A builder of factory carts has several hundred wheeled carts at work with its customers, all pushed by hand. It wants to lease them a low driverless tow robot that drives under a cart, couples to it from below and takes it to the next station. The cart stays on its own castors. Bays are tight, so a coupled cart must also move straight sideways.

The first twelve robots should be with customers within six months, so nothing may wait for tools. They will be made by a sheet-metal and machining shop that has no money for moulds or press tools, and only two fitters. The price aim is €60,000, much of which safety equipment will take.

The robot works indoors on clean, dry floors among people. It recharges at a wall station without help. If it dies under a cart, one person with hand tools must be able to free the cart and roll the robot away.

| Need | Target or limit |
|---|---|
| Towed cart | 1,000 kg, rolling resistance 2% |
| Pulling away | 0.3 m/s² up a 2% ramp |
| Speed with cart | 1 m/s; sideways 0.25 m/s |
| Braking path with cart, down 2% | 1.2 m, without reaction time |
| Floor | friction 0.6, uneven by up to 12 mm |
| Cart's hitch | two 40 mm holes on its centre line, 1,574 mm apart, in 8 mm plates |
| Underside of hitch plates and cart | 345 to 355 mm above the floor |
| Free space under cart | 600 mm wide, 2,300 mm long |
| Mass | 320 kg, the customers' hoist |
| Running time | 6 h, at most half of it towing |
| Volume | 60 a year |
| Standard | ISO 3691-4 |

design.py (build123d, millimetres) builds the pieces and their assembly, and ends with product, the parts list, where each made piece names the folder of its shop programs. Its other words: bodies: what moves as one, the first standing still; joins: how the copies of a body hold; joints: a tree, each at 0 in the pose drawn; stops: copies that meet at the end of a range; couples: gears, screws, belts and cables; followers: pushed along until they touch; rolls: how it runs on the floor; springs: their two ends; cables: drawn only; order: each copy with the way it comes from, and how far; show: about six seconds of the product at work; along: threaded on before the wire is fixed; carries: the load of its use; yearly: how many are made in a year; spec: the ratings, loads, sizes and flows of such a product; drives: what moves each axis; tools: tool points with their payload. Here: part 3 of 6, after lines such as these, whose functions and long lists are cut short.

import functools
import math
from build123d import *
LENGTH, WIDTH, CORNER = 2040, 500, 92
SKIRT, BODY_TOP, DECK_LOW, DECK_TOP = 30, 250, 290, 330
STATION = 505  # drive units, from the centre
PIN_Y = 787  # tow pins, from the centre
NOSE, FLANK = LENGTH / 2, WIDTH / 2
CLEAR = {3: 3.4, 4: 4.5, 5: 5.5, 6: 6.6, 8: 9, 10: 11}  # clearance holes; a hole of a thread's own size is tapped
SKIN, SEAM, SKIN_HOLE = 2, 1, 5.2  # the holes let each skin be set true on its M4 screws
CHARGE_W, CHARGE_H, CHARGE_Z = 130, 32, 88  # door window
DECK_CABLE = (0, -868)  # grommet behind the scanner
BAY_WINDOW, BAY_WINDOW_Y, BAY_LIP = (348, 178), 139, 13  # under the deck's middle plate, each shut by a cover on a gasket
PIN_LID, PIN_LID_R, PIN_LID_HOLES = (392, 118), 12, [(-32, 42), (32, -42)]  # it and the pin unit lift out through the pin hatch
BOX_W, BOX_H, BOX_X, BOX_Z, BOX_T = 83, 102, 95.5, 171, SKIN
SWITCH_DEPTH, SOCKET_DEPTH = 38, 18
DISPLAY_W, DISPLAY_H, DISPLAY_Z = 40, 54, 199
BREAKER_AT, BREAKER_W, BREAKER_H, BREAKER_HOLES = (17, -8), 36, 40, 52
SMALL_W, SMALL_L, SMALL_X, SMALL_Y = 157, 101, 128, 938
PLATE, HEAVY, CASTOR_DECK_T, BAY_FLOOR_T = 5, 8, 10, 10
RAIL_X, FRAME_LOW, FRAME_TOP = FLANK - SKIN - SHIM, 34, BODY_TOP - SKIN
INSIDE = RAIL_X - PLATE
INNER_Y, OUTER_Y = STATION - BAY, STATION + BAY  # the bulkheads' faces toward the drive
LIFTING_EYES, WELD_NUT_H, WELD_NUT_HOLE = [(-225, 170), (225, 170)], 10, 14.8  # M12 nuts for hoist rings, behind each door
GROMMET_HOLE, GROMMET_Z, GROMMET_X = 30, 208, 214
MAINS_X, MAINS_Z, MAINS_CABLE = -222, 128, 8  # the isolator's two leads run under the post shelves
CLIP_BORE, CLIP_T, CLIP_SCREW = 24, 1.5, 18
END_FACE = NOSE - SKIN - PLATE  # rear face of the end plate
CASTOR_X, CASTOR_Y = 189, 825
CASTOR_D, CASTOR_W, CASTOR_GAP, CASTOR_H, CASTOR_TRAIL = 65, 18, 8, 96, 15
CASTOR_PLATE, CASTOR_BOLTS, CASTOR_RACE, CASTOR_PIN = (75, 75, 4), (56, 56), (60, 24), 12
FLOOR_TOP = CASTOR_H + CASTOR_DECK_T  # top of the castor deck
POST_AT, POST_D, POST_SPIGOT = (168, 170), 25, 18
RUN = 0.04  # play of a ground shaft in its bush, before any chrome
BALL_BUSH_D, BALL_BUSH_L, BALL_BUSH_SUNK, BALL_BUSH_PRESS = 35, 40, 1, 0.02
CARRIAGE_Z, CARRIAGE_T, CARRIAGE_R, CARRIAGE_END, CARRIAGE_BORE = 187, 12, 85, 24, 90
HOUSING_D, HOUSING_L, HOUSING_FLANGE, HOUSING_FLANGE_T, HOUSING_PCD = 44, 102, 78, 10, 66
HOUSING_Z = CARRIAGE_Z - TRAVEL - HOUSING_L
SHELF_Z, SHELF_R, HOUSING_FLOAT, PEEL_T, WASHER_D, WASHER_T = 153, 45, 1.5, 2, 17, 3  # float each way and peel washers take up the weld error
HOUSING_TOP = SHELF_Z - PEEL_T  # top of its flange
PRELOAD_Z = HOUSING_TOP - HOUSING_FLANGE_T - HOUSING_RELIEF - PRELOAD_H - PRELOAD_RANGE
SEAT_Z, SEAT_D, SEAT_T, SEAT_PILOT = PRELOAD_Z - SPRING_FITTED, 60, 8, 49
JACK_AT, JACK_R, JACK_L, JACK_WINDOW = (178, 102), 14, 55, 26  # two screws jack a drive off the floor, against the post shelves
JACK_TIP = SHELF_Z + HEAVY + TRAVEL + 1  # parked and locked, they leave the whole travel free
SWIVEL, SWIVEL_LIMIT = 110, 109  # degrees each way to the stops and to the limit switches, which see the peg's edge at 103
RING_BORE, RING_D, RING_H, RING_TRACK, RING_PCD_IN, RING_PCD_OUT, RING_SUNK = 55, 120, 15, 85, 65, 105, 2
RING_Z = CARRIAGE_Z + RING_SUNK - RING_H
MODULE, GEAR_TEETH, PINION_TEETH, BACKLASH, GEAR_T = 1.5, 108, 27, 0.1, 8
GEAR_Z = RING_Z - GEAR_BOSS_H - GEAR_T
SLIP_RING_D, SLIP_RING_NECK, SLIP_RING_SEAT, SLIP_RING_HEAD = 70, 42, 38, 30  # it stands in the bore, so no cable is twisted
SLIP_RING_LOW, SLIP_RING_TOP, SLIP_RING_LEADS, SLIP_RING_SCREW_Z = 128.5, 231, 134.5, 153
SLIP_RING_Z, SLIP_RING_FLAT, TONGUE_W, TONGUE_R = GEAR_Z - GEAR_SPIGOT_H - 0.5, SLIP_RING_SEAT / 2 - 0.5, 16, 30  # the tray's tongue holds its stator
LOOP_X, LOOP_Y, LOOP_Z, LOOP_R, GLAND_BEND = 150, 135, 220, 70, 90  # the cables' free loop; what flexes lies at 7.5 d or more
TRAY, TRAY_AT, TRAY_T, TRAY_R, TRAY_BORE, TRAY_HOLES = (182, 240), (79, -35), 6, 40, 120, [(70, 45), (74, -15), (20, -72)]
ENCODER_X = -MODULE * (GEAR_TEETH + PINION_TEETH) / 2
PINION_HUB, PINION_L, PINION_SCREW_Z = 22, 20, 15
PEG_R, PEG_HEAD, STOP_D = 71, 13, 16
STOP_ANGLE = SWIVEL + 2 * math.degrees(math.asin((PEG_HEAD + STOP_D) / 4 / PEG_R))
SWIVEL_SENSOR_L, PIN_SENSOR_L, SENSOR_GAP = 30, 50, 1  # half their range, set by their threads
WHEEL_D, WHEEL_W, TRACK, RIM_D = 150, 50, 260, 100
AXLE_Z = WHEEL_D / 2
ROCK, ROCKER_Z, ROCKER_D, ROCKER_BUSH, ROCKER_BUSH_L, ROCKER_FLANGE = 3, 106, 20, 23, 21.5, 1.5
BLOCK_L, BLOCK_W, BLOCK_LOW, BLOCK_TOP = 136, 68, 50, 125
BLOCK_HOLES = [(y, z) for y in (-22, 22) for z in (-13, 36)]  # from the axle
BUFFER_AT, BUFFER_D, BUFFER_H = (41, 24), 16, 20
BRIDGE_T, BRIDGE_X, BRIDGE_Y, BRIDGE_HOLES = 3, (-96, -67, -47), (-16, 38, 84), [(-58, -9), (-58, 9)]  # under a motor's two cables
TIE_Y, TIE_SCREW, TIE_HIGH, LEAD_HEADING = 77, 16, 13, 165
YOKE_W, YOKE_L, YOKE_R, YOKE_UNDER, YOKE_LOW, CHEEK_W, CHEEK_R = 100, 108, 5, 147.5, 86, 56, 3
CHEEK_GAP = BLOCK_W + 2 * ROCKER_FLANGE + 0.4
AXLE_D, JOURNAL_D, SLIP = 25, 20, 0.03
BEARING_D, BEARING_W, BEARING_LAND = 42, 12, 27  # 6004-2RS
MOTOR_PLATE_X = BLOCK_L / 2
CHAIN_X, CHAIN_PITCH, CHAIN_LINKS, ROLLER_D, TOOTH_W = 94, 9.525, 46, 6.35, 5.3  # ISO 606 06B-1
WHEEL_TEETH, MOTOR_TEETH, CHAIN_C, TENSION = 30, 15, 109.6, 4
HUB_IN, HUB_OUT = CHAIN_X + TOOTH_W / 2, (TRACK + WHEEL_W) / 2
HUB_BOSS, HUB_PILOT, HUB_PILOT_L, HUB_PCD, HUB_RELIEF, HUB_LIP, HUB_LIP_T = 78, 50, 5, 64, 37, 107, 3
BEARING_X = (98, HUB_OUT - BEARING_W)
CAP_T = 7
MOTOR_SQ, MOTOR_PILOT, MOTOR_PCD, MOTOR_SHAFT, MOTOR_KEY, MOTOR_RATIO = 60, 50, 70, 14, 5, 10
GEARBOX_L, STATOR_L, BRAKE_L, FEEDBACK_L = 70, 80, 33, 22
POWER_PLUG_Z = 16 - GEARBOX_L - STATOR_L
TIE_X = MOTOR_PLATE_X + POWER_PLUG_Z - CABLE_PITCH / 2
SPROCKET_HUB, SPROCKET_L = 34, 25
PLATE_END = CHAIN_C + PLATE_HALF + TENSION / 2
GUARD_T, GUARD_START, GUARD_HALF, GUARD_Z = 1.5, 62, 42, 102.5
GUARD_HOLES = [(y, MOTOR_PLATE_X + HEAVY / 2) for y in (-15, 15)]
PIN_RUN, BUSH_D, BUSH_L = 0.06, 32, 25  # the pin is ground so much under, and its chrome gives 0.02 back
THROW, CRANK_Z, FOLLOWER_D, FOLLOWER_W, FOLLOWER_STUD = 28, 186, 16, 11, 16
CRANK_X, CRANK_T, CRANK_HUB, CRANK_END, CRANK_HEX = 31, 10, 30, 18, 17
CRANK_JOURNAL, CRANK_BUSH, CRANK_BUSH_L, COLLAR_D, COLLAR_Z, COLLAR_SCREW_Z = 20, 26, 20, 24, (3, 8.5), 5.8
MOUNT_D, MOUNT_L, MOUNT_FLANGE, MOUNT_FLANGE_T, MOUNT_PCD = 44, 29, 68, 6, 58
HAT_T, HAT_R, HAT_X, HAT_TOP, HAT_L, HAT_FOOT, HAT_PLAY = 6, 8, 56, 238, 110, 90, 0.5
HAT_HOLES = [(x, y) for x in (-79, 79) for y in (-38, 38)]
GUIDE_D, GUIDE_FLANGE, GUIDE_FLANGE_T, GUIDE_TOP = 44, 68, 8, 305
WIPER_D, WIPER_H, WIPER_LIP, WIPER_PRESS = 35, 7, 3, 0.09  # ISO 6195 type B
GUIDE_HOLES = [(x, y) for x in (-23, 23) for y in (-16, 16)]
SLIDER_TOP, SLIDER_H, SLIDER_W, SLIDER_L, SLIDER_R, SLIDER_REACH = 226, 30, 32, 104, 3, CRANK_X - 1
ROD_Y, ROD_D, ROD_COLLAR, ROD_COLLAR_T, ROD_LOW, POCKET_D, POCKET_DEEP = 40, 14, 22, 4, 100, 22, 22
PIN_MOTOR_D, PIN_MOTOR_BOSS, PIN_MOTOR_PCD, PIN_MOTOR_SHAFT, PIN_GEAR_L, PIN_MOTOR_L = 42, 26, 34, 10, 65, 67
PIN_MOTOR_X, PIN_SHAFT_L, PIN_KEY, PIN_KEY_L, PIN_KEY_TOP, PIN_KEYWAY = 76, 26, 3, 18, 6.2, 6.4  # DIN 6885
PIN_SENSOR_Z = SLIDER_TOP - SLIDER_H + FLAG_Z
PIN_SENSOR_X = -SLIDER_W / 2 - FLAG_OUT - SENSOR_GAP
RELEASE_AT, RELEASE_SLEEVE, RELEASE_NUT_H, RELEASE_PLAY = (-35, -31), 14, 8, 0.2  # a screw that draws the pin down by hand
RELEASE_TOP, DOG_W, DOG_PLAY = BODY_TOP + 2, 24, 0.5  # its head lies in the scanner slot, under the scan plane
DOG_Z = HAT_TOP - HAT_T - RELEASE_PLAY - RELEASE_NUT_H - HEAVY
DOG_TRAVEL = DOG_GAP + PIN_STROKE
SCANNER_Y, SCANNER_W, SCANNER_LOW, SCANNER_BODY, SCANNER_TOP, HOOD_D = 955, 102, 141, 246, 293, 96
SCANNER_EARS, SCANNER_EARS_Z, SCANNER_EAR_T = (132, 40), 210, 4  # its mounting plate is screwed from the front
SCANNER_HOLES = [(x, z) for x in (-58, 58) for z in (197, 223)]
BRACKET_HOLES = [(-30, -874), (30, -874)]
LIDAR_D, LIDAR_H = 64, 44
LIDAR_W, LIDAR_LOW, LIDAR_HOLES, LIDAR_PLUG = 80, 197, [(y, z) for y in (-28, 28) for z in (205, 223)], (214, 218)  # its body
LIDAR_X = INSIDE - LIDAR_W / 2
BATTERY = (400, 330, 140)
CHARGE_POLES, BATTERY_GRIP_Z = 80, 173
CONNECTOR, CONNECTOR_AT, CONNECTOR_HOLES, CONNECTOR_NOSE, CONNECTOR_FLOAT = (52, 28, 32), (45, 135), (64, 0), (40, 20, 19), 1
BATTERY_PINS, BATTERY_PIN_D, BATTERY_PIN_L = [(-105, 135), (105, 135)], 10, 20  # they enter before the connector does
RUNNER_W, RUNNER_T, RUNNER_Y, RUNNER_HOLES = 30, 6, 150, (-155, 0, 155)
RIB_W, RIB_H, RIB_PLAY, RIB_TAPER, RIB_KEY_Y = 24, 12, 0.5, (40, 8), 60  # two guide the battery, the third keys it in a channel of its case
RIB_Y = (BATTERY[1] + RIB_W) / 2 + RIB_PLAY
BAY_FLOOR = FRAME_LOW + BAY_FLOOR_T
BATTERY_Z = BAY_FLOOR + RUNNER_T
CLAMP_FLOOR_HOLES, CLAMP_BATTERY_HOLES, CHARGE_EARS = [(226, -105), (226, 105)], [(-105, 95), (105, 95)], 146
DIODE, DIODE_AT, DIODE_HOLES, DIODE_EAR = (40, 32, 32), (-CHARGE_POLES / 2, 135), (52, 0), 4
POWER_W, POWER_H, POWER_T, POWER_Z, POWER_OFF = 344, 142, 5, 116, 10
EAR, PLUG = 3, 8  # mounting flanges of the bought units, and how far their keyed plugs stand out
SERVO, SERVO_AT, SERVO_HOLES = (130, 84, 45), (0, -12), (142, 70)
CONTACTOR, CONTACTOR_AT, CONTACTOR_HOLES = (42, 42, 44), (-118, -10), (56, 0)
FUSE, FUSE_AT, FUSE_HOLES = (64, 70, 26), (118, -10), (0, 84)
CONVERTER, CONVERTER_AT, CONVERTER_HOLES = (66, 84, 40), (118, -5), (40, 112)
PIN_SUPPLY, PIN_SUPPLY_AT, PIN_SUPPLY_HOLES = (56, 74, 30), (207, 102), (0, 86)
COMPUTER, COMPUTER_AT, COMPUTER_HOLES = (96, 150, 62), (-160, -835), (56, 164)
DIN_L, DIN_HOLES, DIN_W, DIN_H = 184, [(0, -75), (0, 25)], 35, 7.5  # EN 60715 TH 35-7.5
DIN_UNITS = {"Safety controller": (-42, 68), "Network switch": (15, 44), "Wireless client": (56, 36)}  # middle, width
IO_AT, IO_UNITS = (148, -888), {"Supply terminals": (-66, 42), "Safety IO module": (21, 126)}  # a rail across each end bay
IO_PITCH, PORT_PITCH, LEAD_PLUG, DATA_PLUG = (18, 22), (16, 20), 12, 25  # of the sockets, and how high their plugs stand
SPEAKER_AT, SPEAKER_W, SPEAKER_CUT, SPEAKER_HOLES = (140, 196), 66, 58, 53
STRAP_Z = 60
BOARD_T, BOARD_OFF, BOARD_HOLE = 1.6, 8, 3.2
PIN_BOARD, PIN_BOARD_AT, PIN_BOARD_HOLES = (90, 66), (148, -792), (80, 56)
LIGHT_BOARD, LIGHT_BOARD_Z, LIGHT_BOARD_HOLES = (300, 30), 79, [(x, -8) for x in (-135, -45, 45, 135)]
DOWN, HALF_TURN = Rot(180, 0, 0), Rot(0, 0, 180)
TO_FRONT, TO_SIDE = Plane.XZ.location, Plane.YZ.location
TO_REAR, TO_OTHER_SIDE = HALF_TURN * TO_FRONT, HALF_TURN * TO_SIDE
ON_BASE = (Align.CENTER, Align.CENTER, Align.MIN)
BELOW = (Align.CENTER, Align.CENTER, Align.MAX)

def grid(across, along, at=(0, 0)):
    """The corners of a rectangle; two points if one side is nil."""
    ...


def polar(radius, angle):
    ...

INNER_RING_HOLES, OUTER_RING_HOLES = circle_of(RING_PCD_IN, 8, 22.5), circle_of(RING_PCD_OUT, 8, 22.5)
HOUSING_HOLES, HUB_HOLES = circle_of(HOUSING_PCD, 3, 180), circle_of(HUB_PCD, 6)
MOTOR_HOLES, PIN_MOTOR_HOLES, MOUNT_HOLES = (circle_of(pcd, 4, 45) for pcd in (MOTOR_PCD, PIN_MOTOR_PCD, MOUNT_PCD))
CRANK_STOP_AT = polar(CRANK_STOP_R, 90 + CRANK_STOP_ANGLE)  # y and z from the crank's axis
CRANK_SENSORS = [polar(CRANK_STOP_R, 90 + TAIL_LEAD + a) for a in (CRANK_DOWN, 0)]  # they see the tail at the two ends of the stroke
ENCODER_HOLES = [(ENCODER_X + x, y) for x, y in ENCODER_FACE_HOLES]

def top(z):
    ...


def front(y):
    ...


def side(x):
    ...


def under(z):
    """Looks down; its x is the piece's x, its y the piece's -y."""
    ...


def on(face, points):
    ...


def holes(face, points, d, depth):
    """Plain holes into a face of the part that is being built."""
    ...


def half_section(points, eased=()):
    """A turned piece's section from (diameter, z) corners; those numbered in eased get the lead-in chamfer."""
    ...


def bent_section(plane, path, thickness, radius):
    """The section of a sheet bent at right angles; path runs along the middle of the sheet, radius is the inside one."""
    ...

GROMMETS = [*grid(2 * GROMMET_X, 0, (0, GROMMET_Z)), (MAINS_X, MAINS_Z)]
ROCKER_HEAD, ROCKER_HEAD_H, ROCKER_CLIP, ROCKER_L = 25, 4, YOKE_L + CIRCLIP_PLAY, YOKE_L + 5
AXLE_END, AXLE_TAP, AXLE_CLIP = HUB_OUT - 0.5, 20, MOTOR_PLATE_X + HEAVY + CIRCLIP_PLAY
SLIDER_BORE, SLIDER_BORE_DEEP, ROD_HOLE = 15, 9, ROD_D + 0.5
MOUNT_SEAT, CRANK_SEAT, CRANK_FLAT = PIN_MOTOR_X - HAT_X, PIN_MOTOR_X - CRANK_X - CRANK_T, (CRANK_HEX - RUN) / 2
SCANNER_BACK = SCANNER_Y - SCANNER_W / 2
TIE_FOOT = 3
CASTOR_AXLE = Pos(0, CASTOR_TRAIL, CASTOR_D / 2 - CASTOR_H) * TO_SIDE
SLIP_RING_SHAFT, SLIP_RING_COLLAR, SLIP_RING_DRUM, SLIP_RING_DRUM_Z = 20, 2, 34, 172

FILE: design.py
def make_slip_ring_stator():
    """It rides on its rotor, whose rings are drawn as one drum. The tray's tongue stands in its groove."""
    low, shoulder, bore = SLIP_RING_Z + SLIP_RING_COLLAR + 0.1, RING_Z + RING_H + 1, SLIP_RING_SHAFT + 0.1
    chamber = [(SLIP_RING_DRUM + 0.2, LOOP_Z + 0.1), (SLIP_RING_DRUM + 0.2, SLIP_RING_DRUM_Z - 0.1), (bore, SLIP_RING_DRUM_Z - 0.1)]
    with BuildPart() as stator:
        revolve(half_section([(bore, low), (SLIP_RING_NECK, low), (SLIP_RING_NECK, shoulder), (SLIP_RING_D, shoulder), (SLIP_RING_D, SLIP_RING_TOP),
                              (0, SLIP_RING_TOP), (0, LOOP_Z + 0.1), *chamber], eased=(1, 3, 4)))
        with Locations((TONGUE_R - 1, 0)):
            Box(SLIP_RING_D, TONGUE_W + 1, SLIP_RING_TOP, align=(Align.MIN, Align.CENTER, Align.MIN), mode=Mode.SUBTRACT)
    return stator.part


def make_slip_ring_rotor():
    """Its collar rests in the yoke, and a set screw bears on its flat. The motors' leads plug into its lower end."""
    seat, collar, low = SLIP_RING_SEAT - SLIP, SLIP_RING_Z + SLIP_RING_COLLAR, YOKE_UNDER - 1
    with BuildPart() as rotor:
        revolve(half_section([(0, SLIP_RING_LOW), (SLIP_RING_HEAD, SLIP_RING_LOW), (SLIP_RING_HEAD, low), (seat, low), (seat, SLIP_RING_Z),
                              (SLIP_RING_NECK, SLIP_RING_Z), (SLIP_RING_NECK, collar), (SLIP_RING_SHAFT, collar), (SLIP_RING_SHAFT, SLIP_RING_DRUM_Z),
                              (SLIP_RING_DRUM, SLIP_RING_DRUM_Z), (SLIP_RING_DRUM, LOOP_Z), (0, LOOP_Z)], eased=(1, 3)))
        with Locations((SLIP_RING_FLAT, 0, SLIP_RING_SCREW_Z)):
            Box(2, SLIP_RING_SEAT, 7, align=(Align.MIN, Align.CENTER, Align.CENTER), mode=Mode.SUBTRACT)
    return rotor.part


def flatted_shaft(d, flat, start, end, length):
    """From start to end along z, with a flat toward -x over the last length."""
    with BuildPart() as shaft:
        with Locations((0, 0, (start + end) / 2)):
            Cylinder(d / 2, abs(end - start))
        with Locations((flat - d, 0, end)):
            Box(d, d, 2 * length, mode=Mode.SUBTRACT)
    return shaft.part


def make_tyre():
    half = WHEEL_W / 2
    with BuildPart() as tyre:
        revolve(half_section([(RIM_D, -half), (RIM_D + 10, -half), (WHEEL_D, 3 - half), (WHEEL_D, half - 3), (RIM_D + 10, half), (RIM_D, half)]))
        fillet(tyre.edges().filter_by(GeomType.CIRCLE).group_by(SortBy.RADIUS)[-1], 3)
    return tyre.part


def pitch_radius(teeth):
    return CHAIN_PITCH / 2 / math.sin(math.pi / teeth)


def chain_pins():
    """Clockwise from the top of the wheel's sprocket."""
    big, small = pitch_radius(WHEEL_TEETH), pitch_radius(MOTOR_TEETH)
    lean = math.degrees(math.asin((big - small) / CHAIN_C))
    wrap = MOTOR_TEETH * (0.5 - lean / 180)
    run = (CHAIN_LINKS - wrap - WHEEL_TEETH * (0.5 + lean / 180)) / 2
    step, motor = CHAIN_C * math.cos(math.radians(lean)) / run, Vector(CHAIN_C, 0)
    pins = []
    for s in range(CHAIN_LINKS):
        if s < run:
            pins.append(Vector(polar(big, 90 - lean)) + polar(s * step, -lean))
        elif s < run + wrap:
            pins.append(motor + polar(small, 90 - lean - (s - run) * 360 / MOTOR_TEETH))
        elif s < 2 * run + wrap:
            pins.append(motor + polar(small, lean - 90) - polar((s - run - wrap) * step, lean))
        else:
            pins.append(Vector(polar(big, lean - 90 - (s - 2 * run - wrap) * 360 / WHEEL_TEETH)))
    return pins


CHAIN_PINS = chain_pins()
WHEEL_PHASE = math.degrees(math.atan2(CHAIN_PINS[0].Y, CHAIN_PINS[0].X))  # turns each sprocket's gaps onto the rollers
MOTOR_PHASE = max(math.degrees(math.atan2(p.Y, p.X - CHAIN_C)) for p in CHAIN_PINS if p.X > CHAIN_C + 8)


def make_chain():
    between, plate, high = 5.72, 1.3, 8.2
    links = [Location((p + q) / 2, (0, 0, math.degrees(math.atan2(q.Y - p.Y, q.X - p.X))))
             for p, q in zip(CHAIN_PINS, CHAIN_PINS[1:] + CHAIN_PINS[:1])]
    with BuildPart() as chain:
        for outer in (0, 1):
            middle = between / 2 + plate / 2 + outer * (plate + 0.1)
            with BuildSketch(top(middle), top(-middle)):
                with Locations(*links[outer::2]):
                    SlotCenterToCenter(CHAIN_PITCH, high)
            extrude(amount=plate / 2, both=True)
        with Locations(*CHAIN_PINS):
            Cylinder(ROLLER_D / 2, between)
            Cylinder(1.6, 13.5)
    return chain.part


def sprocket_outline(teeth):
    """A roller's seat lies on +x."""
    pitch, seat, step = pitch_radius(teeth), ROLLER_D / 2 + 0.1, 360 / teeth
    flank, tip = polar(seat, 110 + step / 4), pitch + 1.9
    with BuildSketch() as outline:
        with BuildLine():
            for k in range(teeth):
                low, floor, high = (Vector(pitch + x, y).rotate(Axis.Z, k * step) for x, y in ((flank[0], -flank[1]), (-seat, 0), flank))
                following = Vector(pitch + flank[0], -flank[1]).rotate(Axis.Z, (k + 1) * step)
                ThreePointArc(low, floor, high)
                Polyline(high, polar(tip, (k + 0.46) * step), polar(tip, (k + 0.54) * step), following)
        make_face()
    return outline.sketch


def make_wheel_sprocket():
    with BuildPart() as sprocket:
        extrude(sprocket_outline(WHEEL_TEETH), TOOTH_W / 2, both=True)
        holes(top(TOOTH_W / 2), [(0, 0)], HUB_PILOT, TOOTH_W)
        holes(top(TOOTH_W / 2), HUB_HOLES, CLEAR[6], TOOTH_W)
    return sprocket.part


KEY_TOP, SPROCKET_SCREW_Z = MOTOR_SHAFT / 2 + 2, -10


def make_motor_sprocket():
    with BuildPart() as sprocket:
        extrude(sprocket_outline(MOTOR_TEETH), TOOTH_W / 2, both=True)
        with Locations((0, 0, TOOTH_W / 2)):
            Cylinder(SPROCKET_HUB / 2, SPROCKET_L, align=BELOW)
            Cylinder(MOTOR_SHAFT / 2, SPROCKET_L, align=BELOW, mode=Mode.SUBTRACT)
            Box(KEY_TOP + 0.3, MOTOR_KEY, SPROCKET_L, align=(Align.MIN, Align.CENTER, Align.MAX), mode=Mode.SUBTRACT)
        holes(side(SPROCKET_HUB / 2), [(0, SPROCKET_SCREW_Z)], 5, SPROCKET_HUB / 2)
    return sprocket.part


# The gear motor's flange is on z = 0, its shaft points to +z and its plugs to +y.
STATOR_END, MOTOR_FLANGE, MOTOR_CORNER = -GEARBOX_L - STATOR_L, 8, 18
BRAKE_END = STATOR_END - BRAKE_L
FEEDBACK_PLUG_Z, PLUG_TOP = BRAKE_END - FEEDBACK_L / 2, MOTOR_SQ / 2 + 6


def motor_section(z, corner=3):
    with BuildSketch(top(z)) as section:
        Rectangle(MOTOR_SQ, MOTOR_SQ)
        chamfer(section.vertices(), corner)
    return section.sketch


def motor_plug(z, d):
    with Locations(Pos(0, PLUG_TOP, z) * TO_REAR):
        Cylinder(d / 2, 8, align=BELOW)


def make_gearbox():
    with BuildPart() as box:
        extrude(motor_section(0), -12)
        extrude(motor_section(-GEARBOX_L), 18)
        Cylinder(MOTOR_SQ / 2 - 0.5, GEARBOX_L, align=BELOW)
        Cylinder(MOTOR_PILOT / 2, 3, align=ON_BASE)
        holes(top(3), [(0, 0)], 17.1, GEARBOX_L + 3)
        holes(top(-14), [(0, 0)], 44, 34)
        holes(under(-GEARBOX_L), [(0, 0)], 24.2, 22)
        holes(under(-GEARBOX_L), [(0, 0)], MOTOR_PILOT + 0.05, 3.5)
        for face in (Plane.XY, under(-GEARBOX_L)):
            holes(face, MOTOR_HOLES, 5, 12)
    return box.part


def make_gearbox_input():
    """The sun pinion, with its keyed sleeve for the motor's shaft."""
    with BuildPart() as sun:
        revolve(half_section([(0, -30.1), (11, -30.1), (11, -42), (32, -42), (32, -47.9), (24, -47.9), (24, -66), (MOTOR_SHAFT, -66),
                              (MOTOR_SHAFT, -46), (0, -46)]))
        with Locations((0, 0, -46)):
            Box(KEY_TOP + 0.3, MOTOR_KEY, 20, align=(Align.MIN, Align.CENTER, Align.MAX), mode=Mode.SUBTRACT)
    return sun.part


def shaft_key(z, length, wide=MOTOR_KEY, crest=KEY_TOP):
    """DIN 6885 A, on +x."""
    with BuildSketch(side(crest)) as key:
        with Locations((0, z)):
            SlotOverall(length, wide, 90)
    extrude(key.sketch, -wide)


def make_gearbox_output():
    with BuildPart() as shaft:
        revolve(half_section([(0, -30), (42, -30), (42, -14.1), (17, -14.1), (17, 3), (MOTOR_SHAFT, 3), (MOTOR_SHAFT, 32), (0, 32)], eased=(6,)))
        shaft_key(17, 22)
    return shaft.part


def make_motor_stator():
    with BuildPart() as stator:
        extrude(motor_section(-GEARBOX_L), -MOTOR_FLANGE)
        extrude(motor_section(-GEARBOX_L, MOTOR_CORNER), -STATOR_L)
        with Locations((0, 0, -GEARBOX_L)):
            Cylinder(MOTOR_PILOT / 2, 3, align=ON_BASE)
        motor_plug(POWER_PLUG_Z, 18)
        holes(top(-GEARBOX_L), MOTOR_HOLES, CLEAR[5], MOTOR_FLANGE)
        holes(top(3 - GEARBOX_L), [(0, 0)], MOTOR_SHAFT + 0.1, STATOR_L + 3)
        holes(top(-GEARBOX_L - 10), [(0, 0)], 33, STATOR_L - 20)
    return stator.part


def make_motor_brake():
    with BuildPart() as brake:
        extrude(motor_section(STATOR_END, MOTOR_CORNER), -BRAKE_L)
        holes(top(STATOR_END), [(0, 0)], MOTOR_SHAFT + 0.1, BRAKE_L)
        holes(top(STATOR_END - 4), [(0, 0)], 48, 5)
    return brake.part


def make_motor_encoder():
    with BuildPart() as cap:
        with Locations((0, 0, BRAKE_END)):
            Cylinder(MOTOR_SQ / 2 - 1, FEEDBACK_L, align=BELOW)
        fillet(cap.edges().group_by(Axis.Z)[0], 3)
        motor_plug(FEEDBACK_PLUG_Z, 14)
        holes(top(BRAKE_END), [(0, 0)], 44, FEEDBACK_L - 6)
    return cap.part


def make_motor_rotor():
    """Magnets, brake disc and code disc on one shaft."""
    steps = [(MOTOR_SHAFT, -47, BRAKE_END - 8), (32, -GEARBOX_L - 10.1, STATOR_END + 10.1), (46, STATOR_END - 4.5, STATOR_END - 8.5),
             (36, BRAKE_END - 8, BRAKE_END - 9)]
    with BuildPart() as rotor:
        for d, start, end in steps:
            with Locations((0, 0, start)):
                Cylinder(d / 2, start - end, align=BELOW)
        shaft_key(-56, 16)
    return rotor.part


def make_pin_motor():
    with BuildPart() as motor:
        Cylinder(PIN_MOTOR_D / 2, PIN_GEAR_L, align=BELOW)
        chamfer(motor.edges().filter_by(GeomType.CIRCLE), 0.4)
        Cylinder(PIN_MOTOR_D / 2 - 0.4, PIN_GEAR_L + PIN_MOTOR_L, align=BELOW)
        fillet(motor.edges().group_by(Axis.Z)[0], 1.2)
        Cylinder(PIN_MOTOR_BOSS / 2, 2.5, align=ON_BASE)
        holes(top(2.5), [(0, 0)], PIN_MOTOR_SHAFT + 0.1, 12.6)
        holes(Plane.XY, PIN_MOTOR_HOLES, 4, 8)
    return motor.part


def make_pin_motor_shaft():
    with BuildPart() as shaft:
        revolve(half_section([(0, -10), (PIN_MOTOR_SHAFT, -10), (PIN_MOTOR_SHAFT, PIN_SHAFT_L), (0, PIN_SHAFT_L)], eased=(2,)))
        shaft_key(COLLAR_Z[0] + PIN_KEY_L / 2, PIN_KEY_L, PIN_KEY, PIN_KEY_TOP)
    return shaft.part


def make_scanner_body():
    # Its display faces -y; the lamps and the port on it are plain recesses
    high, face = SCANNER_BODY - SCANNER_LOW, front(SCANNER_W / 2)
    with BuildPart() as body:
        with BuildSketch():
            RectangleRounded(SCANNER_W, SCANNER_W, 12)
        extrude(amount=high)
        with BuildSketch(face):
            with Locations((0, DISPLAY_Z - SCANNER_LOW)):
                RectangleRounded(DISPLAY_W - 6, DISPLAY_H - 10, 5)
        extrude(amount=-1.5, mode=Mode.SUBTRACT)
        holes(face, [(x, DISPLAY_Z - SCANNER_LOW + 2) for x in (-10, 0, 10)], 4, 3)
        holes(face, [(0, DISPLAY_Z - SCANNER_LOW - 11)], 15, 3)
        ears = front(SCANNER_EAR_T - SCANNER_W / 2)
        with BuildSketch(ears):
            with Locations((0, SCANNER_EARS_Z - SCANNER_LOW)):
                RectangleRounded(*SCANNER_EARS, 4)
        extrude(amount=-SCANNER_EAR_T)
        holes(ears, [(x, z - SCANNER_LOW) for x, z in SCANNER_HOLES], CLEAR[5], SCANNER_EAR_T)
    return body.part


def scanner_hood(d, high, foot):
    with BuildPart() as hood:
        revolve(half_section([(0, 0), (d, 0), (d, foot), (0.78 * d, foot + 2), (0.94 * d, high - 7), (0.97 * d, high - 7), (0.97 * d, high),
                              (0, high)], eased=(2, 6)))
    return hood.part


def make_lidar():
    """The foot of its head is on z = 0. It is screwed to the rail by its +x face, and has a plug on each side."""
    low, neck = LIDAR_LOW - FRAME_TOP, 2 * PLATE
    with BuildPart() as lidar:
        add(scanner_hood(LIDAR_D, LIDAR_H, 9))
        Cylinder(LIDAR_D / 2, neck, align=BELOW)
        with BuildSketch(top(low)):
            RectangleRounded(LIDAR_W, LIDAR_W, 5)
        extrude(amount=-low - neck)
        with Locations(Pos(LIDAR_PLUG[0] - LIDAR_X, 0, LIDAR_PLUG[1] - FRAME_TOP) * TO_FRONT):
            Cylinder(7.5, LIDAR_W + 2 * DATA_PLUG)
        holes(side(LIDAR_W / 2), [(y, z - FRAME_TOP) for y, z in LIDAR_HOLES], 5, 9)
    return lidar.part


BARREL_L = 18


def panel_part(thread, head, high, edge, length=BARREL_L):
    """A round head, or a rectangular one if head is two sizes, on a threaded barrel; the panel's face is z = 0."""
    with BuildPart() as part:
        with BuildSketch():
            if isinstance(head, tuple):
                RectangleRounded(*head, edge + 1)
            else:
                Circle(head / 2)
        extrude(amount=high)
        fillet(part.edges().group_by(Axis.Z)[-1], edge)
        Cylinder(thread / 2, length, align=BELOW)
    return part.part


def ringed(thread, head, high, ring, length=BARREL_L):
    """The same with the joint between bezel and button or lens."""
    with BuildPart() as part:
        add(panel_part(thread, head, high, 0.8, length))
        with BuildSketch(top(high)):
            Circle(ring / 2)
            Circle(ring / 2 - 0.6, mode=Mode.SUBTRACT)
        extrude(amount=-1, mode=Mode.SUBTRACT)
    return part.part


def make_service_socket():
    with BuildPart() as socket:
        add(panel_part(16, 18, 8, 1))
        holes(top(8), [(0, 0)], 12, 6)
    return socket.part


STOP_COLLAR_H = 12


def make_stop_button():
    with BuildPart() as button:
        revolve(half_section([(0, -BARREL_L), (22, -BARREL_L), (22, STOP_COLLAR_H), (29, STOP_COLLAR_H), (29, 22), (40, 24), (40, SWITCH_DEPTH),
                              (0, SWITCH_DEPTH)]))
        fillet(button.edges().group_by(Axis.Z)[-1], 6)
    return button.part


def make_main_switch():
    with BuildPart() as switch:
        add(panel_part(22, (48, 48), 5, 1))
        Cylinder(15, 13, align=ON_BASE)
        with BuildSketch():
            SlotOverall(36, 11, 90)
        extrude(amount=26)
        fillet(switch.edges().group_by(Axis.Z)[-1], 2)
    return switch.part


CONTACTS, ISOLATOR = (36, 40, 34), (44, 46, 38)


def contact_block(size):
    with BuildPart() as block:
        Cylinder(14.5, 8, align=ON_BASE)
        with Locations((0, 0, 8)):
            Box(*size[:2], size[2] - 8, align=ON_BASE)
        holes(under(0), [(0, 0)], 22, BARREL_L)
    return block.part


BREAKER_DEEP = 42


def make_breaker():
    """The back of the panel is z = 0."""
    with BuildPart() as breaker:
        Box(BREAKER_W + 2, BREAKER_HOLES + 10, BREAKER_DEEP, align=BELOW)
        Box(BREAKER_W, BREAKER_H, 6, align=ON_BASE)
        with Locations((0, 8, 6)):
            Box(BREAKER_W - 4, 8, 7, align=ON_BASE)
        holes(Plane.XY, grid(0, BREAKER_HOLES), 3, 7)
    return breaker.part


def make_wing_fastener():
    with BuildPart() as wing:
        with BuildSketch():
            RectangleRounded(18, 56, 5)
        extrude(amount=4)
        fillet(wing.edges().group_by(Axis.Z)[-1], 1.5)
        Cylinder(2.5, SKIN + PLATE, align=BELOW)
    return wing.part


def on_pack(points):
    return [(y, z - BATTERY_Z) for y, z in points]


def make_battery():
    with BuildPart() as pack:
        Box(*BATTERY, align=ON_BASE)
        fillet(pack.edges().filter_by(Axis.X).group_by(Axis.Z)[-1], 5)
        outer, inner = (Plane(turn).offset(BATTERY[0] / 2) for turn in (TO_SIDE, TO_OTHER_SIDE))
        holes(outer, on_pack(CLAMP_BATTERY_HOLES), 6, 14)
        holes(inner, on_pack(BATTERY_PINS), BATTERY_PIN_D + 1, BATTERY_PIN_L + 2)
        with BuildSketch(outer):  # hand grips
            with Locations(*on_pack(grid(240, 0, (0, BATTERY_GRIP_Z)))):
                SlotOverall(80, 22)
        extrude(amount=-18, mode=Mode.SUBTRACT)
        for face in (outer, inner):  # the socket at the inner end has all poles, the other only those for charging
            with BuildSketch(face):
                with Locations(*on_pack([CONNECTOR_AT])):
                    RectangleRounded(CONNECTOR_NOSE[0] + 0.6, CONNECTOR_NOSE[1] + 0.6, 3)
            extrude(amount=PLATE - CONNECTOR_NOSE[2] - 1, mode=Mode.SUBTRACT)
        with Locations((0, RIB_KEY_Y)):  # turned round, its flat bottom meets the key
            Box(BATTERY[0], RIB_W + 4, RIB_H - RUNNER_T + 1, align=ON_BASE, mode=Mode.SUBTRACT)
    return pack.part


CHARGE_DEEP, CHARGE_EAR_T = FLANK - 2 - BATTERY[0] / 2 - PLATE, 6


def make_charging_block():
    with BuildPart() as block:
        with BuildSketch():
            RectangleRounded(CHARGE_EARS + 16, CHARGE_H - 2, 2)
        extrude(amount=CHARGE_EAR_T)
        with BuildSketch():
            RectangleRounded(CHARGE_W - 2, CHARGE_H - 2, 2)
        extrude(amount=CHARGE_DEEP)
        with GridLocations(CHARGE_W / 2, 0, 2, 1):  # the two contact plates
            Box(CHARGE_W / 2 - 12, CHARGE_H - 12, CHARGE_DEEP + 1, align=ON_BASE)
        holes(top(CHARGE_EAR_T), grid(CHARGE_EARS, 0), CLEAR[4], CHARGE_EAR_T)
    return block.part


def eared_unit(size, pattern, fins=0, round_body=False, face_plugs=(), edge_plugs=(), ear=EAR):
    """An electrical unit on a mounting flange. Its plugs are (x, y, wide, long) on its face, and (x, z, wide, high) on its +y edge."""
    with BuildPart() as unit:
        with BuildSketch():
            RectangleRounded(max(size[0], pattern[0] + 10), max(size[1], pattern[1] + 10), 3)
        extrude(amount=ear)
        with BuildSketch(top(ear)):
            if round_body:
                Circle(size[0] / 2)
            else:
                RectangleRounded(*size[:2], 3)
        extrude(amount=size[2])
        if fins:
            with BuildSketch(top(ear + size[2])):
                with GridLocations(8, 0, fins, 1):
                    Rectangle(4, size[1])
            extrude(amount=-8, mode=Mode.SUBTRACT)
        for x, y, wide, long in face_plugs:
            with Locations((x, y, ear + size[2])):
                Box(wide, long, PLUG, align=ON_BASE)
        for x, z, wide, high in edge_plugs:
            with Locations((x, size[1] / 2, z)):
                Box(wide, PLUG, high, align=(Align.CENTER, Align.MIN, Align.CENTER))
        holes(top(ear), grid(*pattern), CLEAR[4], ear)
    return unit.part


def make_battery_connector():
    """Its insert floats, and finds the pack's socket as the pack slides home."""
    with BuildPart() as connector:
        add(eared_unit(CONNECTOR, CONNECTOR_HOLES, ear=DIODE_EAR))
        with BuildSketch():
            RectangleRounded(*CONNECTOR_NOSE[:2], 3)
        extrude(amount=-CONNECTOR_NOSE[2])
        chamfer(connector.edges().group_by(Axis.Z)[0], 2 * CONNECTOR_FLOAT)
    return connector.part


def make_servo_drive():
    supply = [(x, 20, 16, 22) for x in (-50, 50)]
    motors, feedback, inputs, bus, safety = (0, 40, 24, 12), (0, 26, 24, 10), (52, 16, 22, 10), (33, 39, 16, 16), (-40, 26, 16, 10)
    return eared_unit(SERVO, SERVO_HOLES, fins=9, face_plugs=[*supply, *[(x, -24, 16, 12) for x in (-50, 50)]],
                      edge_plugs=[motors, feedback, inputs, bus, safety, *[(-56, z, 14, 16) for z in (14, 36)]])  # the last two: safety bus in and out


def make_contactor():
    return eared_unit(CONTACTOR, CONTACTOR_HOLES, round_body=True, face_plugs=[(x, 0, 12, 12) for x in (-8, 8)])


def make_main_fuse():
    return eared_unit(FUSE, FUSE_HOLES, face_plugs=[(14, 0, 28, 64), (-10, 7, 16, 36)])


def make_converter():
    return eared_unit(CONVERTER, CONVERTER_HOLES, fins=3, face_plugs=[(-22, 9, 16, 20)], edge_plugs=[(0, 30, 50, 18)])

def make_pin_converter():
    return eared_unit(PIN_SUPPLY, PIN_SUPPLY_HOLES, fins=3, face_plugs=[(0, y, 20, 12) for y in (-22, 22)])


def ports(rows, columns):
    """The middles of Ethernet sockets, out of a block of four by two."""
    return [(PORT_PITCH[0] * (column - 1.5), PORT_PITCH[1] * (row - 0.5)) for row in rows for column in columns]


def plugs(z, points, size, high):
    with Locations(*on(top(z), points)):
        Box(*size, high, align=ON_BASE)


PORTS_Y, USB_PORT, SUPPLY_PORT = DIN_UNITS["Network switch"][0], (20, -62), (39, -42)  # from the middle of the computer, or of the rail


def make_computer():
    with BuildPart() as computer:
        add(eared_unit(COMPUTER, COMPUTER_HOLES, fins=10))
        sockets = [(x, PORTS_Y + y) for x, y in ports([0], (2, 3)) + ports([1], (0, 1, 2))]
        plugs(EAR + COMPUTER[2], [*sockets, USB_PORT], (14, 14), DATA_PLUG)
        plugs(EAR + COMPUTER[2], [SUPPLY_PORT], (10, 14), LEAD_PLUG)
    return computer.part


def make_din_rail():
    with BuildPart() as rail:
        extrude(bent_section(Plane.XZ,
                             [(-DIN_W / 2, DIN_H - 0.5), (-13, DIN_H - 0.5), (-13, 0.5), (13, 0.5), (13, DIN_H - 0.5), (DIN_W / 2, DIN_H - 0.5)], 1,
                             0.5), DIN_L / 2, both=True)
        holes(top(1), DIN_HOLES, CLEAR[4], 1)
    return rail.part


DIN_UNIT = (90, 70)  # across the rail, and above it


def din_unit(name, leads=(), data=()):
    """Stands on the rail's lips, z = 0, with a spring hook under each. On its face are plugs for leads, and taller ones for data."""
    width = (DIN_UNITS | IO_UNITS)[name][1]
    with BuildPart() as unit:
        with BuildSketch(Plane.XZ):
            Rectangle(*DIN_UNIT, align=(Align.CENTER, Align.MIN))
            Rectangle(DIN_W + 3, 2.5, align=(Align.CENTER, Align.MAX))
            Rectangle(DIN_W, 1, align=(Align.CENTER, Align.MAX), mode=Mode.SUBTRACT)
            Rectangle(DIN_W - 1, 2.5, align=(Align.CENTER, Align.MAX), mode=Mode.SUBTRACT)
        extrude(amount=width / 2, both=True)
        with Locations((-DIN_UNIT[0] / 2, 0, DIN_UNIT[1]), (DIN_UNIT[0] / 2, 0, DIN_UNIT[1])):  # terminal steps
            Box(24, width, 30, mode=Mode.SUBTRACT)
        for points, high in ((leads, LEAD_PLUG), (data, DATA_PLUG)):
            if points:
                plugs(DIN_UNIT[1], points, (14, 14), high)
    return unit.part


def io_socket(column, row):
    """From the middle of the module: seven columns along its rail, and rows -1, 0 and 1 across."""
    return -row * IO_PITCH[1], (column - 3) * IO_PITCH[0]


IO_BUS_SOCKETS, PATCH_PORT, SAFETY_PORT = [(4, 0), (5, 0)], 24, (-4, -2)


def make_safety_io_module():
    return din_unit("Safety IO module", [io_socket(column, row) for column in range(7) for row in (-1, 0, 1)],
                    [io_socket(*at) for at in IO_BUS_SOCKETS])


def make_supply_terminals():
    return din_unit("Supply terminals", [io_socket(3, row) for row in (-1, 0, 1)])


def make_safety_controller():
    return din_unit("Safety controller", data=[(-PATCH_PORT, 0), SAFETY_PORT, (USB_PORT[0], USB_PORT[1] - DIN_UNITS["Safety controller"][0])])


def make_network_switch():
    return din_unit("Network switch", data=ports(range(2), range(4)))


def make_wireless_client():
    return din_unit("Wireless client", [(-PATCH_PORT, 0)], [(PATCH_PORT, 0)])


def make_speaker():
    with BuildPart() as speaker:
        with BuildSketch():
            RectangleRounded(SPEAKER_W, SPEAKER_W, 7)
        extrude(amount=2)
        revolve(half_section([(0, 2), (SPEAKER_CUT + 2, 2), (36, 19), (45, 19), (45, 33), (0, 33)]))
        revolve(half_section([(0, 0), (SPEAKER_CUT - 2, 0), (20, 12), (0, 9)]), mode=Mode.SUBTRACT)
        holes(top(2), grid(SPEAKER_HOLES, SPEAKER_HOLES), 3.6, 2)
    return speaker.part


def make_earth_strap():
    with BuildPart() as strap:
        with Locations((0, 10)):
            Box(22, STRAP_Z + 10, 2, align=(Align.CENTER, Align.MAX, Align.MIN))
        holes(top(2), [(0, 0)], CLEAR[5], 2)
    return strap.part


# ================================================================ Where the copies stand: the front end's first, then the rear's

ENDS = [Location(), HALF_TURN]
UNITS = [end * Pos(0, -STATION, 0) for end in ENDS]
WHEELS = [unit * half for unit in UNITS for half in ENDS]  # in each, the wheel is at +x and its motor at +y
PINS = [end * Pos(0, -PIN_Y, 0) for end in ENDS]


def within(frames, *places):
    return [frame * place for frame in frames for place in places]


CASTORS = within(ENDS, *on(top(CASTOR_H), [(-CASTOR_X, -CASTOR_Y), (CASTOR_X, -CASTOR_Y)]))
CASTOR_FORKS = [Pos(castor.position) for castor in CASTORS]  # all trail toward +y
GUIDE_POSTS = within(WHEELS, Pos(*POST_AT))
AXLES = within(WHEELS, Pos(0, 0, AXLE_Z) * TO_SIDE)  # z along the axle, x toward the motor
HUBS = within(AXLES, Rot(0, 0, WHEEL_PHASE))
MOTORS = within(AXLES, Pos(CHAIN_C, 0, MOTOR_PLATE_X))
MOTOR_SPROCKETS = within(AXLES, Pos(CHAIN_C, 0, CHAIN_X) * Rot(0, 0, MOTOR_PHASE))
ROCKERS = within(UNITS, Pos(0, 0, ROCKER_Z))
ENCODERS = within(UNITS, Pos(ENCODER_X, 0))
PIN_MOTORS = within(PINS, Pos(PIN_MOTOR_X, 0, CRANK_Z) * TO_OTHER_SIDE)
CRANKS = within(PINS, Pos(CRANK_X + CRANK_T, 0, CRANK_Z) * TO_OTHER_SIDE)
RODS = within(PINS, *on(top(ROD_LOW), grid(0, 2 * ROD_Y)))
GLANDS = within(ENDS, *on(front(INNER_Y), [(0, GROMMET_Z)]))
CLIPS = within(ENDS, *on(Plane(TO_OTHER_SIDE).offset(-INSIDE), [(-STATION, GROMMET_Z - CLIP_SCREW), (STATION, GROMMET_Z - CLIP_SCREW),
                                                                (-STATION, MAINS_Z - CLIP_SCREW)]))
TIES = within(WHEELS, Pos(TIE_X, TIE_Y, BLOCK_TOP + BRIDGE_T) * Rot(0, 0, -90))
RELEASES = within(PINS, Pos(*RELEASE_AT))
BAY_COVERS = within(ENDS, Pos(0, -BAY_WINDOW_Y))
CONNECTORS = within(ENDS, *on(side(BATTERY[0] / 2 + PLATE), [CONNECTOR_AT]))
PANELS = within(ENDS, front(NOSE).location)
SWITCH_BOXES = within(PANELS, Pos(-BOX_X, BOX_Z, -SWITCH_DEPTH))
SOCKET_BOXES = within(PANELS, Pos(BOX_X, BOX_Z, -SOCKET_DEPTH))
POWER_PLATES = within(ENDS, Pos(0, PLATE + POWER_OFF + POWER_T - INNER_Y, POWER_Z) * TO_REAR)
PIN_BOARDS = within(ENDS, Pos(*PIN_BOARD_AT, FLOOR_TOP + BOARD_OFF) * HALF_TURN)
PIN_SUPPLIES = within(ENDS, Pos(PIN_SUPPLY_AT[0], PLATE - INNER_Y, PIN_SUPPLY_AT[1]) * TO_REAR)
DIODES = within(ENDS, *on(side(BATTERY[0] / 2 + PLATE), [DIODE_AT]))
GUIDES = on(top(BAY_FLOOR), [(0, y) for y in (-RIB_Y, RIB_KEY_Y, RIB_Y)])
LIGHT_BOARDS = within(ENDS, Pos(0, BOARD_OFF + BOARD_T - END_FACE, LIGHT_BOARD_Z) * TO_FRONT)
BUTTON_PLATE, LAMP_PLATE = Pos(SMALL_X, -SMALL_Y, DECK_TOP), Pos(-SMALL_X, -SMALL_Y, DECK_TOP)
DIN_RAIL, IO_RAILS = HALF_TURN * Pos(*COMPUTER_AT, FLOOR_TOP), within(ENDS, Pos(*IO_AT, FLOOR_TOP) * Rot(0, 0, -90))
RING_HIGH, RING_WIDER = 5, 7  # fixing rings of the panel parts
LAMP_RING_DEEP = CORNER - math.sqrt((CORNER - SKIN) ** 2 - ((22 + RING_WIDER) / 2) ** 2)  # it bears on the inside of the curve


def behind(places, depth):
    return within(places, Pos(0, 0, -depth) * DOWN)


def ear_screws(frames, pattern, at):
    return within(frames, *on(top(EAR), grid(*pattern, at)))


AT = {
    # frame
    "Side rail": ENDS,
    "Battery floor": [Pos(0, 0, FRAME_LOW)],
    "Inner bulkhead": ENDS,
    "Outer bulkhead": ENDS,
    "Castor deck": within(ENDS, Pos(0, 0, CASTOR_H)),
    "Post shelf": within(GUIDE_POSTS, Pos(0, 0, SHELF_Z)),
    "End plate": within(ENDS, front(END_FACE).location),
    "Lifting nut": within(ENDS, *on(Plane(TO_OTHER_SIDE).offset(-INSIDE), LIFTING_EYES)),
    "Bulkhead grommet": within(ENDS, *[place for y in (INNER_Y, OUTER_Y + PLATE) for place in on(front(y), GROMMETS)]),
    "Motor gland": GLANDS,
    "Gland nut": behind(GLANDS, PLATE),
    "Harness clip": CLIPS,
    "Clip screw": within(CLIPS, Pos(0, 0, CLIP_T)),
    # castors
    "Castor plate": CASTORS,
    "Castor fork": CASTOR_FORKS,
    "Castor wheel": within(CASTOR_FORKS, CASTOR_AXLE, CASTOR_AXLE * DOWN),
    "Castor screw": within(CASTORS, *on(under(-CASTOR_PLATE[2]), grid(*CASTOR_BOLTS))),
    # suspension
    "Post housing": within(GUIDE_POSTS, Pos(0, 0, HOUSING_Z)),
    "Post bush": within(GUIDE_POSTS, Pos(0, 0, HOUSING_Z + BALL_BUSH_SUNK + BALL_BUSH_L) * DOWN,
                        Pos(0, 0, HOUSING_Z + HOUSING_L - BALL_BUSH_SUNK - BALL_BUSH_L)),
    "Peel washer": within(GUIDE_POSTS, *on(top(HOUSING_TOP), HOUSING_HOLES)),
    "Preload nut": within(GUIDE_POSTS, Pos(0, 0, PRELOAD_Z)),
    "Housing washer": within(GUIDE_POSTS, *on(top(SHELF_Z + HEAVY), HOUSING_HOLES)),
    "Housing screw": within(GUIDE_POSTS, *on(top(SHELF_Z + HEAVY + WASHER_T), HOUSING_HOLES)),
    "Carriage": within(UNITS, Pos(0, 0, CARRIAGE_Z)),
    "Guide post": within(GUIDE_POSTS, Pos(0, 0, SEAT_Z)),
    "Post cap": within(GUIDE_POSTS, Pos(0, 0, CARRIAGE_Z + CARRIAGE_T)),
    "Post screw": within(GUIDE_POSTS, Pos(0, 0, CARRIAGE_Z + CARRIAGE_T + CAP_T)),
    "Suspension spring": within(GUIDE_POSTS, Pos(0, 0, SEAT_Z)),
    "Spring seat": within(GUIDE_POSTS, Pos(0, 0, SEAT_Z)),
    "Seat screw": within(GUIDE_POSTS, under(SEAT_Z - SEAT_T).location),
    "Jack screw": within(WHEELS, Pos(*JACK_AT, JACK_TIP + JACK_L)),
    "Jack nut": within(WHEELS, Pos(*JACK_AT, CARRIAGE_Z + CARRIAGE_T)),
    # swivel
    "Swivel outer ring": within(UNITS, Pos(0, 0, RING_Z)),
    "Swivel inner ring": within(UNITS, Pos(0, 0, RING_Z)),
    "Ring screw": within(UNITS, *on(top(CARRIAGE_Z + CARRIAGE_T), OUTER_RING_HOLES)),
    "Swivel gear": within(UNITS, Pos(0, 0, GEAR_Z)),
    "Slip ring stator": UNITS,
    "Slip ring rotor": UNITS,
    "Slip ring set screw": within(UNITS, Pos(SLIP_RING_FLAT + 10, 0, SLIP_RING_SCREW_Z) * TO_SIDE),
    "Cable tray": within(UNITS, Pos(0, 0, CARRIAGE_Z + CARRIAGE_T)),
    "Tray screw": within(UNITS, *on(top(CARRIAGE_Z + CARRIAGE_T + TRAY_T), TRAY_HOLES)),
    "Swivel peg": within(UNITS, Pos(PEG_R, 0, GEAR_Z + GEAR_T)),
    "Swivel stop": within(UNITS, *on(under(CARRIAGE_Z), [polar(PEG_R, -STOP_ANGLE), polar(PEG_R, STOP_ANGLE)])),
    "Swivel switch": within(UNITS, *on(top(GEAR_Z + GEAR_T + 8 + SENSOR_GAP), [polar(PEG_R, SWIVEL_LIMIT), polar(PEG_R, -SWIVEL_LIMIT)])),
    "Swivel switch nut": within(UNITS, *on(top(CARRIAGE_Z + CARRIAGE_T), [polar(PEG_R, SWIVEL_LIMIT), polar(PEG_R, -SWIVEL_LIMIT)])),
    "Swivel encoder": within(ENCODERS, Pos(0, 0, CARRIAGE_Z + CARRIAGE_T)),
    "Encoder shaft": within(ENCODERS, Pos(0, 0, CARRIAGE_Z + CARRIAGE_T)),
    "Encoder screw": within(UNITS, *on(under(CARRIAGE_Z), ENCODER_HOLES)),
    "Encoder pinion": within(ENCODERS, Pos(0, 0, GEAR_Z) * HALF_TURN),
    "Pinion set screw": within(ENCODERS, Pos(-10.5, 0, GEAR_Z + PINION_SCREW_Z) * TO_OTHER_SIDE),
    "Yoke": ROCKERS,
    "Yoke screw": within(UNITS, *on(under(YOKE_UNDER), INNER_RING_HOLES)),
    # rocker
    "Rocker pin": within(ROCKERS, front(YOKE_L / 2).location),
    "Rocker circlip": within(ROCKERS, Pos(0, ROCKER_CLIP - YOKE_L / 2, 0) * TO_REAR),
    "Rocker set screw": within(ROCKERS, Pos(0, -(YOKE_L + CHEEK_GAP) / 4, (RUN - ROCKER_D) / 2 - 10) * DOWN),
    "Rocker bush": within(WHEELS, Pos(0, -BLOCK_W / 2, ROCKER_Z) * TO_FRONT),
    "Rocker buffer": within(WHEELS, Pos(*BUFFER_AT, BLOCK_TOP)),
    "Cable bridge": within(WHEELS, Pos(0, 0, BLOCK_TOP)),
    "Bridge screw": within(WHEELS, *on(top(BLOCK_TOP + BRIDGE_T), BRIDGE_HOLES)),
    "Cable tie": TIES,
    "Tie screw": within(TIES, Pos(0, TIE_SCREW, TIE_FOOT)),
    "Axle block": within(UNITS, Pos(0, 0, AXLE_Z)),
    "Axle": AXLES[::2],
    "Axle set screw": within(UNITS, under(AXLE_Z - (AXLE_D - SLIP) / 2 - 12).location),
    "Axle circlip": within(AXLES, Pos(0, 0, AXLE_CLIP)),
    "Motor plate": within(AXLES, Pos(0, 0, MOTOR_PLATE_X)),
    "Motor plate screw": within(AXLES, *on(top(MOTOR_PLATE_X + HEAVY), BLOCK_HOLES)),
    # traction
    "Gearbox": MOTORS,
    "Gearbox input": MOTORS,
    "Motor screw": within(MOTORS, *on(under(-GEARBOX_L - MOTOR_FLANGE), MOTOR_HOLES)),
    "Motor stator": MOTORS,
    "Motor brake": MOTORS,
    "Motor encoder": MOTORS,
    "Motor rotor": MOTORS,
    "Gearbox output": within(MOTORS, Rot(0, 0, MOTOR_PHASE)),
    "Gearbox washer": within(MOTORS, *on(top(HEAVY), MOTOR_HOLES)),
    "Gearbox screw": within(MOTORS, *on(top(HEAVY + 1), MOTOR_HOLES)),
    "Motor sprocket": MOTOR_SPROCKETS,
    "Sprocket set screw": within(MOTOR_SPROCKETS, Pos(KEY_TOP + 8, 0, SPROCKET_SCREW_Z) * TO_SIDE),
    "Chain": within(AXLES, Pos(0, 0, CHAIN_X)),
    "Chain guard": AXLES,
    "Guard screw": within(AXLES, *on(side(PLATE_END + GUARD_T), GUARD_HOLES)),
    "Wheel hub": HUBS,
    "Tyre": within(HUBS, Pos(0, 0, TRACK / 2)),
    "Wheel sprocket": within(HUBS, Pos(0, 0, CHAIN_X)),
    "Sprocket screw": within(HUBS, *on(under(CHAIN_X - TOOTH_W / 2), HUB_HOLES)),
    "Bearing inner ring": within(AXLES, Pos(0, 0, BEARING_X[0] + BEARING_W) * DOWN, Pos(0, 0, BEARING_X[1])),
    "Bearing outer ring": within(AXLES, Pos(0, 0, BEARING_X[0] + BEARING_W) * DOWN, Pos(0, 0, BEARING_X[1])),
    "Bearing spacer": within(AXLES, Pos(0, 0, BEARING_X[0] + BEARING_W)),
    "Axle cap": within(AXLES, Pos(0, 0, HUB_OUT)),
    "Axle screw": within(AXLES, Pos(0, 0, HUB_OUT + CAP_T)),
    # tow pins
    "Pin frame": PINS,
    "Pin frame washer": within(PINS, *on(top(FLOOR_TOP + HAT_T), HAT_HOLES)),
    "Pin frame screw": within(PINS, *on(top(FLOOR_TOP + HAT_T + 1.6), HAT_HOLES)),
    "Pin guide": within(PINS, Pos(0, 0, HAT_TOP)),
    "Guide screw": within(PINS, *on(under(HAT_TOP - HAT_T), GUIDE_HOLES)),
    "Pin bush": within(PINS, Pos(0, 0, SLIDER_TOP + BUSH_L) * DOWN, Pos(0, 0, GUIDE_TOP - WIPER_H - BUSH_L)),
    "Pin wiper": within(PINS, Pos(0, 0, GUIDE_TOP - WIPER_H)),
    "Tow pin": within(PINS, Pos(0, 0, SLIDER_TOP)),
    "Slider": within(PINS, Pos(0, 0, SLIDER_TOP - SLIDER_H)),
    "Slider screw": within(PINS, under(SLIDER_TOP - SLIDER_H + SLIDER_BORE_DEEP).location),
    "Spring rod": RODS,
    "Lift spring": RODS,
    "Rod screw": within(PINS, *on(top(HAT_TOP), grid(0, 2 * ROD_Y))),
    "Pin motor": PIN_MOTORS,
    "Pin motor shaft": PIN_MOTORS,
    "Pin motor screw": within(PIN_MOTORS, *on(top(MOUNT_L), PIN_MOTOR_HOLES)),
    "Crank housing": PIN_MOTORS,
    "Crank housing screw": within(PIN_MOTORS, *on(under(MOUNT_SEAT - MOUNT_FLANGE_T), MOUNT_HOLES)),
    "Crank bush": within(PIN_MOTORS, Pos(0, 0, MOUNT_L - CRANK_BUSH_L)),
    "Crank shaft": PIN_MOTORS,
    "Shaft set screw": within(PIN_MOTORS, Pos(PIN_KEY_TOP + 5, 0, COLLAR_SCREW_Z) * TO_SIDE),
    "Crank": CRANKS,
    "Crank set screw": within(CRANKS, Pos(0, -CRANK_FLAT - 6, CRANK_T / 2) * TO_FRONT),
    "Follower stud": within(CRANKS, Pos(0, THROW, CRANK_T)),
    "Follower roller": within(CRANKS, Pos(0, THROW, CRANK_T)),
    "Follower nut": within(CRANKS, Pos(0, THROW, 0) * DOWN),
    "Crank stop": within(PINS, Pos(HAT_X - HAT_T, CRANK_STOP_AT[0], CRANK_Z + CRANK_STOP_AT[1]) * TO_OTHER_SIDE),
    "Crank switch": within(PINS, *on(side(CRANK_X + CRANK_T + SENSOR_GAP), [(y, CRANK_Z + z) for y, z in CRANK_SENSORS])),
    "Pin switch": within(PINS, Pos(PIN_SENSOR_X, 0, PIN_SENSOR_Z) * TO_OTHER_SIDE),
    "Pin switch nut": within(PINS, *[Pos(HAT_X, y, CRANK_Z + z) * TO_SIDE * Rot(0, 0, math.degrees(math.atan2(z, y)) + 30) for y, z in CRANK_SENSORS],
                             Pos(-HAT_X, 0, PIN_SENSOR_Z) * TO_OTHER_SIDE),
    "Release screw": within(RELEASES, Pos(0, 0, RELEASE_TOP)),
    "Release sleeve": within(RELEASES, Pos(0, 0, HAT_TOP)),
    "Release nut": within(RELEASES, Pos(0, 0, DOG_Z + HEAVY), Pos(0, 0, DOG_Z - DOG_TRAVEL - RELEASE_NUT_H)),
    "Release dog": within(RELEASES, Pos(0, 0, DOG_Z)),
    "Lid standoff": within(PINS, *on(top(HAT_TOP), PIN_LID_HOLES)),
    # scanners
    "Scanner body": within(ENDS, Pos(0, -SCANNER_Y, SCANNER_LOW)),
    "Scanner hood": within(ENDS, Pos(0, -SCANNER_Y, SCANNER_BODY)),
    "Scanner bracket": ENDS,
    "Bracket grommet": within(ENDS, Pos(*DECK_CABLE, BODY_TOP)),
    "Scanner screw": within(ENDS, *on(front(SCANNER_BACK + SCANNER_EAR_T), SCANNER_HOLES)),
    "Bracket screw": within(ENDS, *on(top(FLOOR_TOP + PLATE), BRACKET_HOLES)),
    "Side lidar": within(ENDS, Pos(LIDAR_X, 0, FRAME_TOP)),
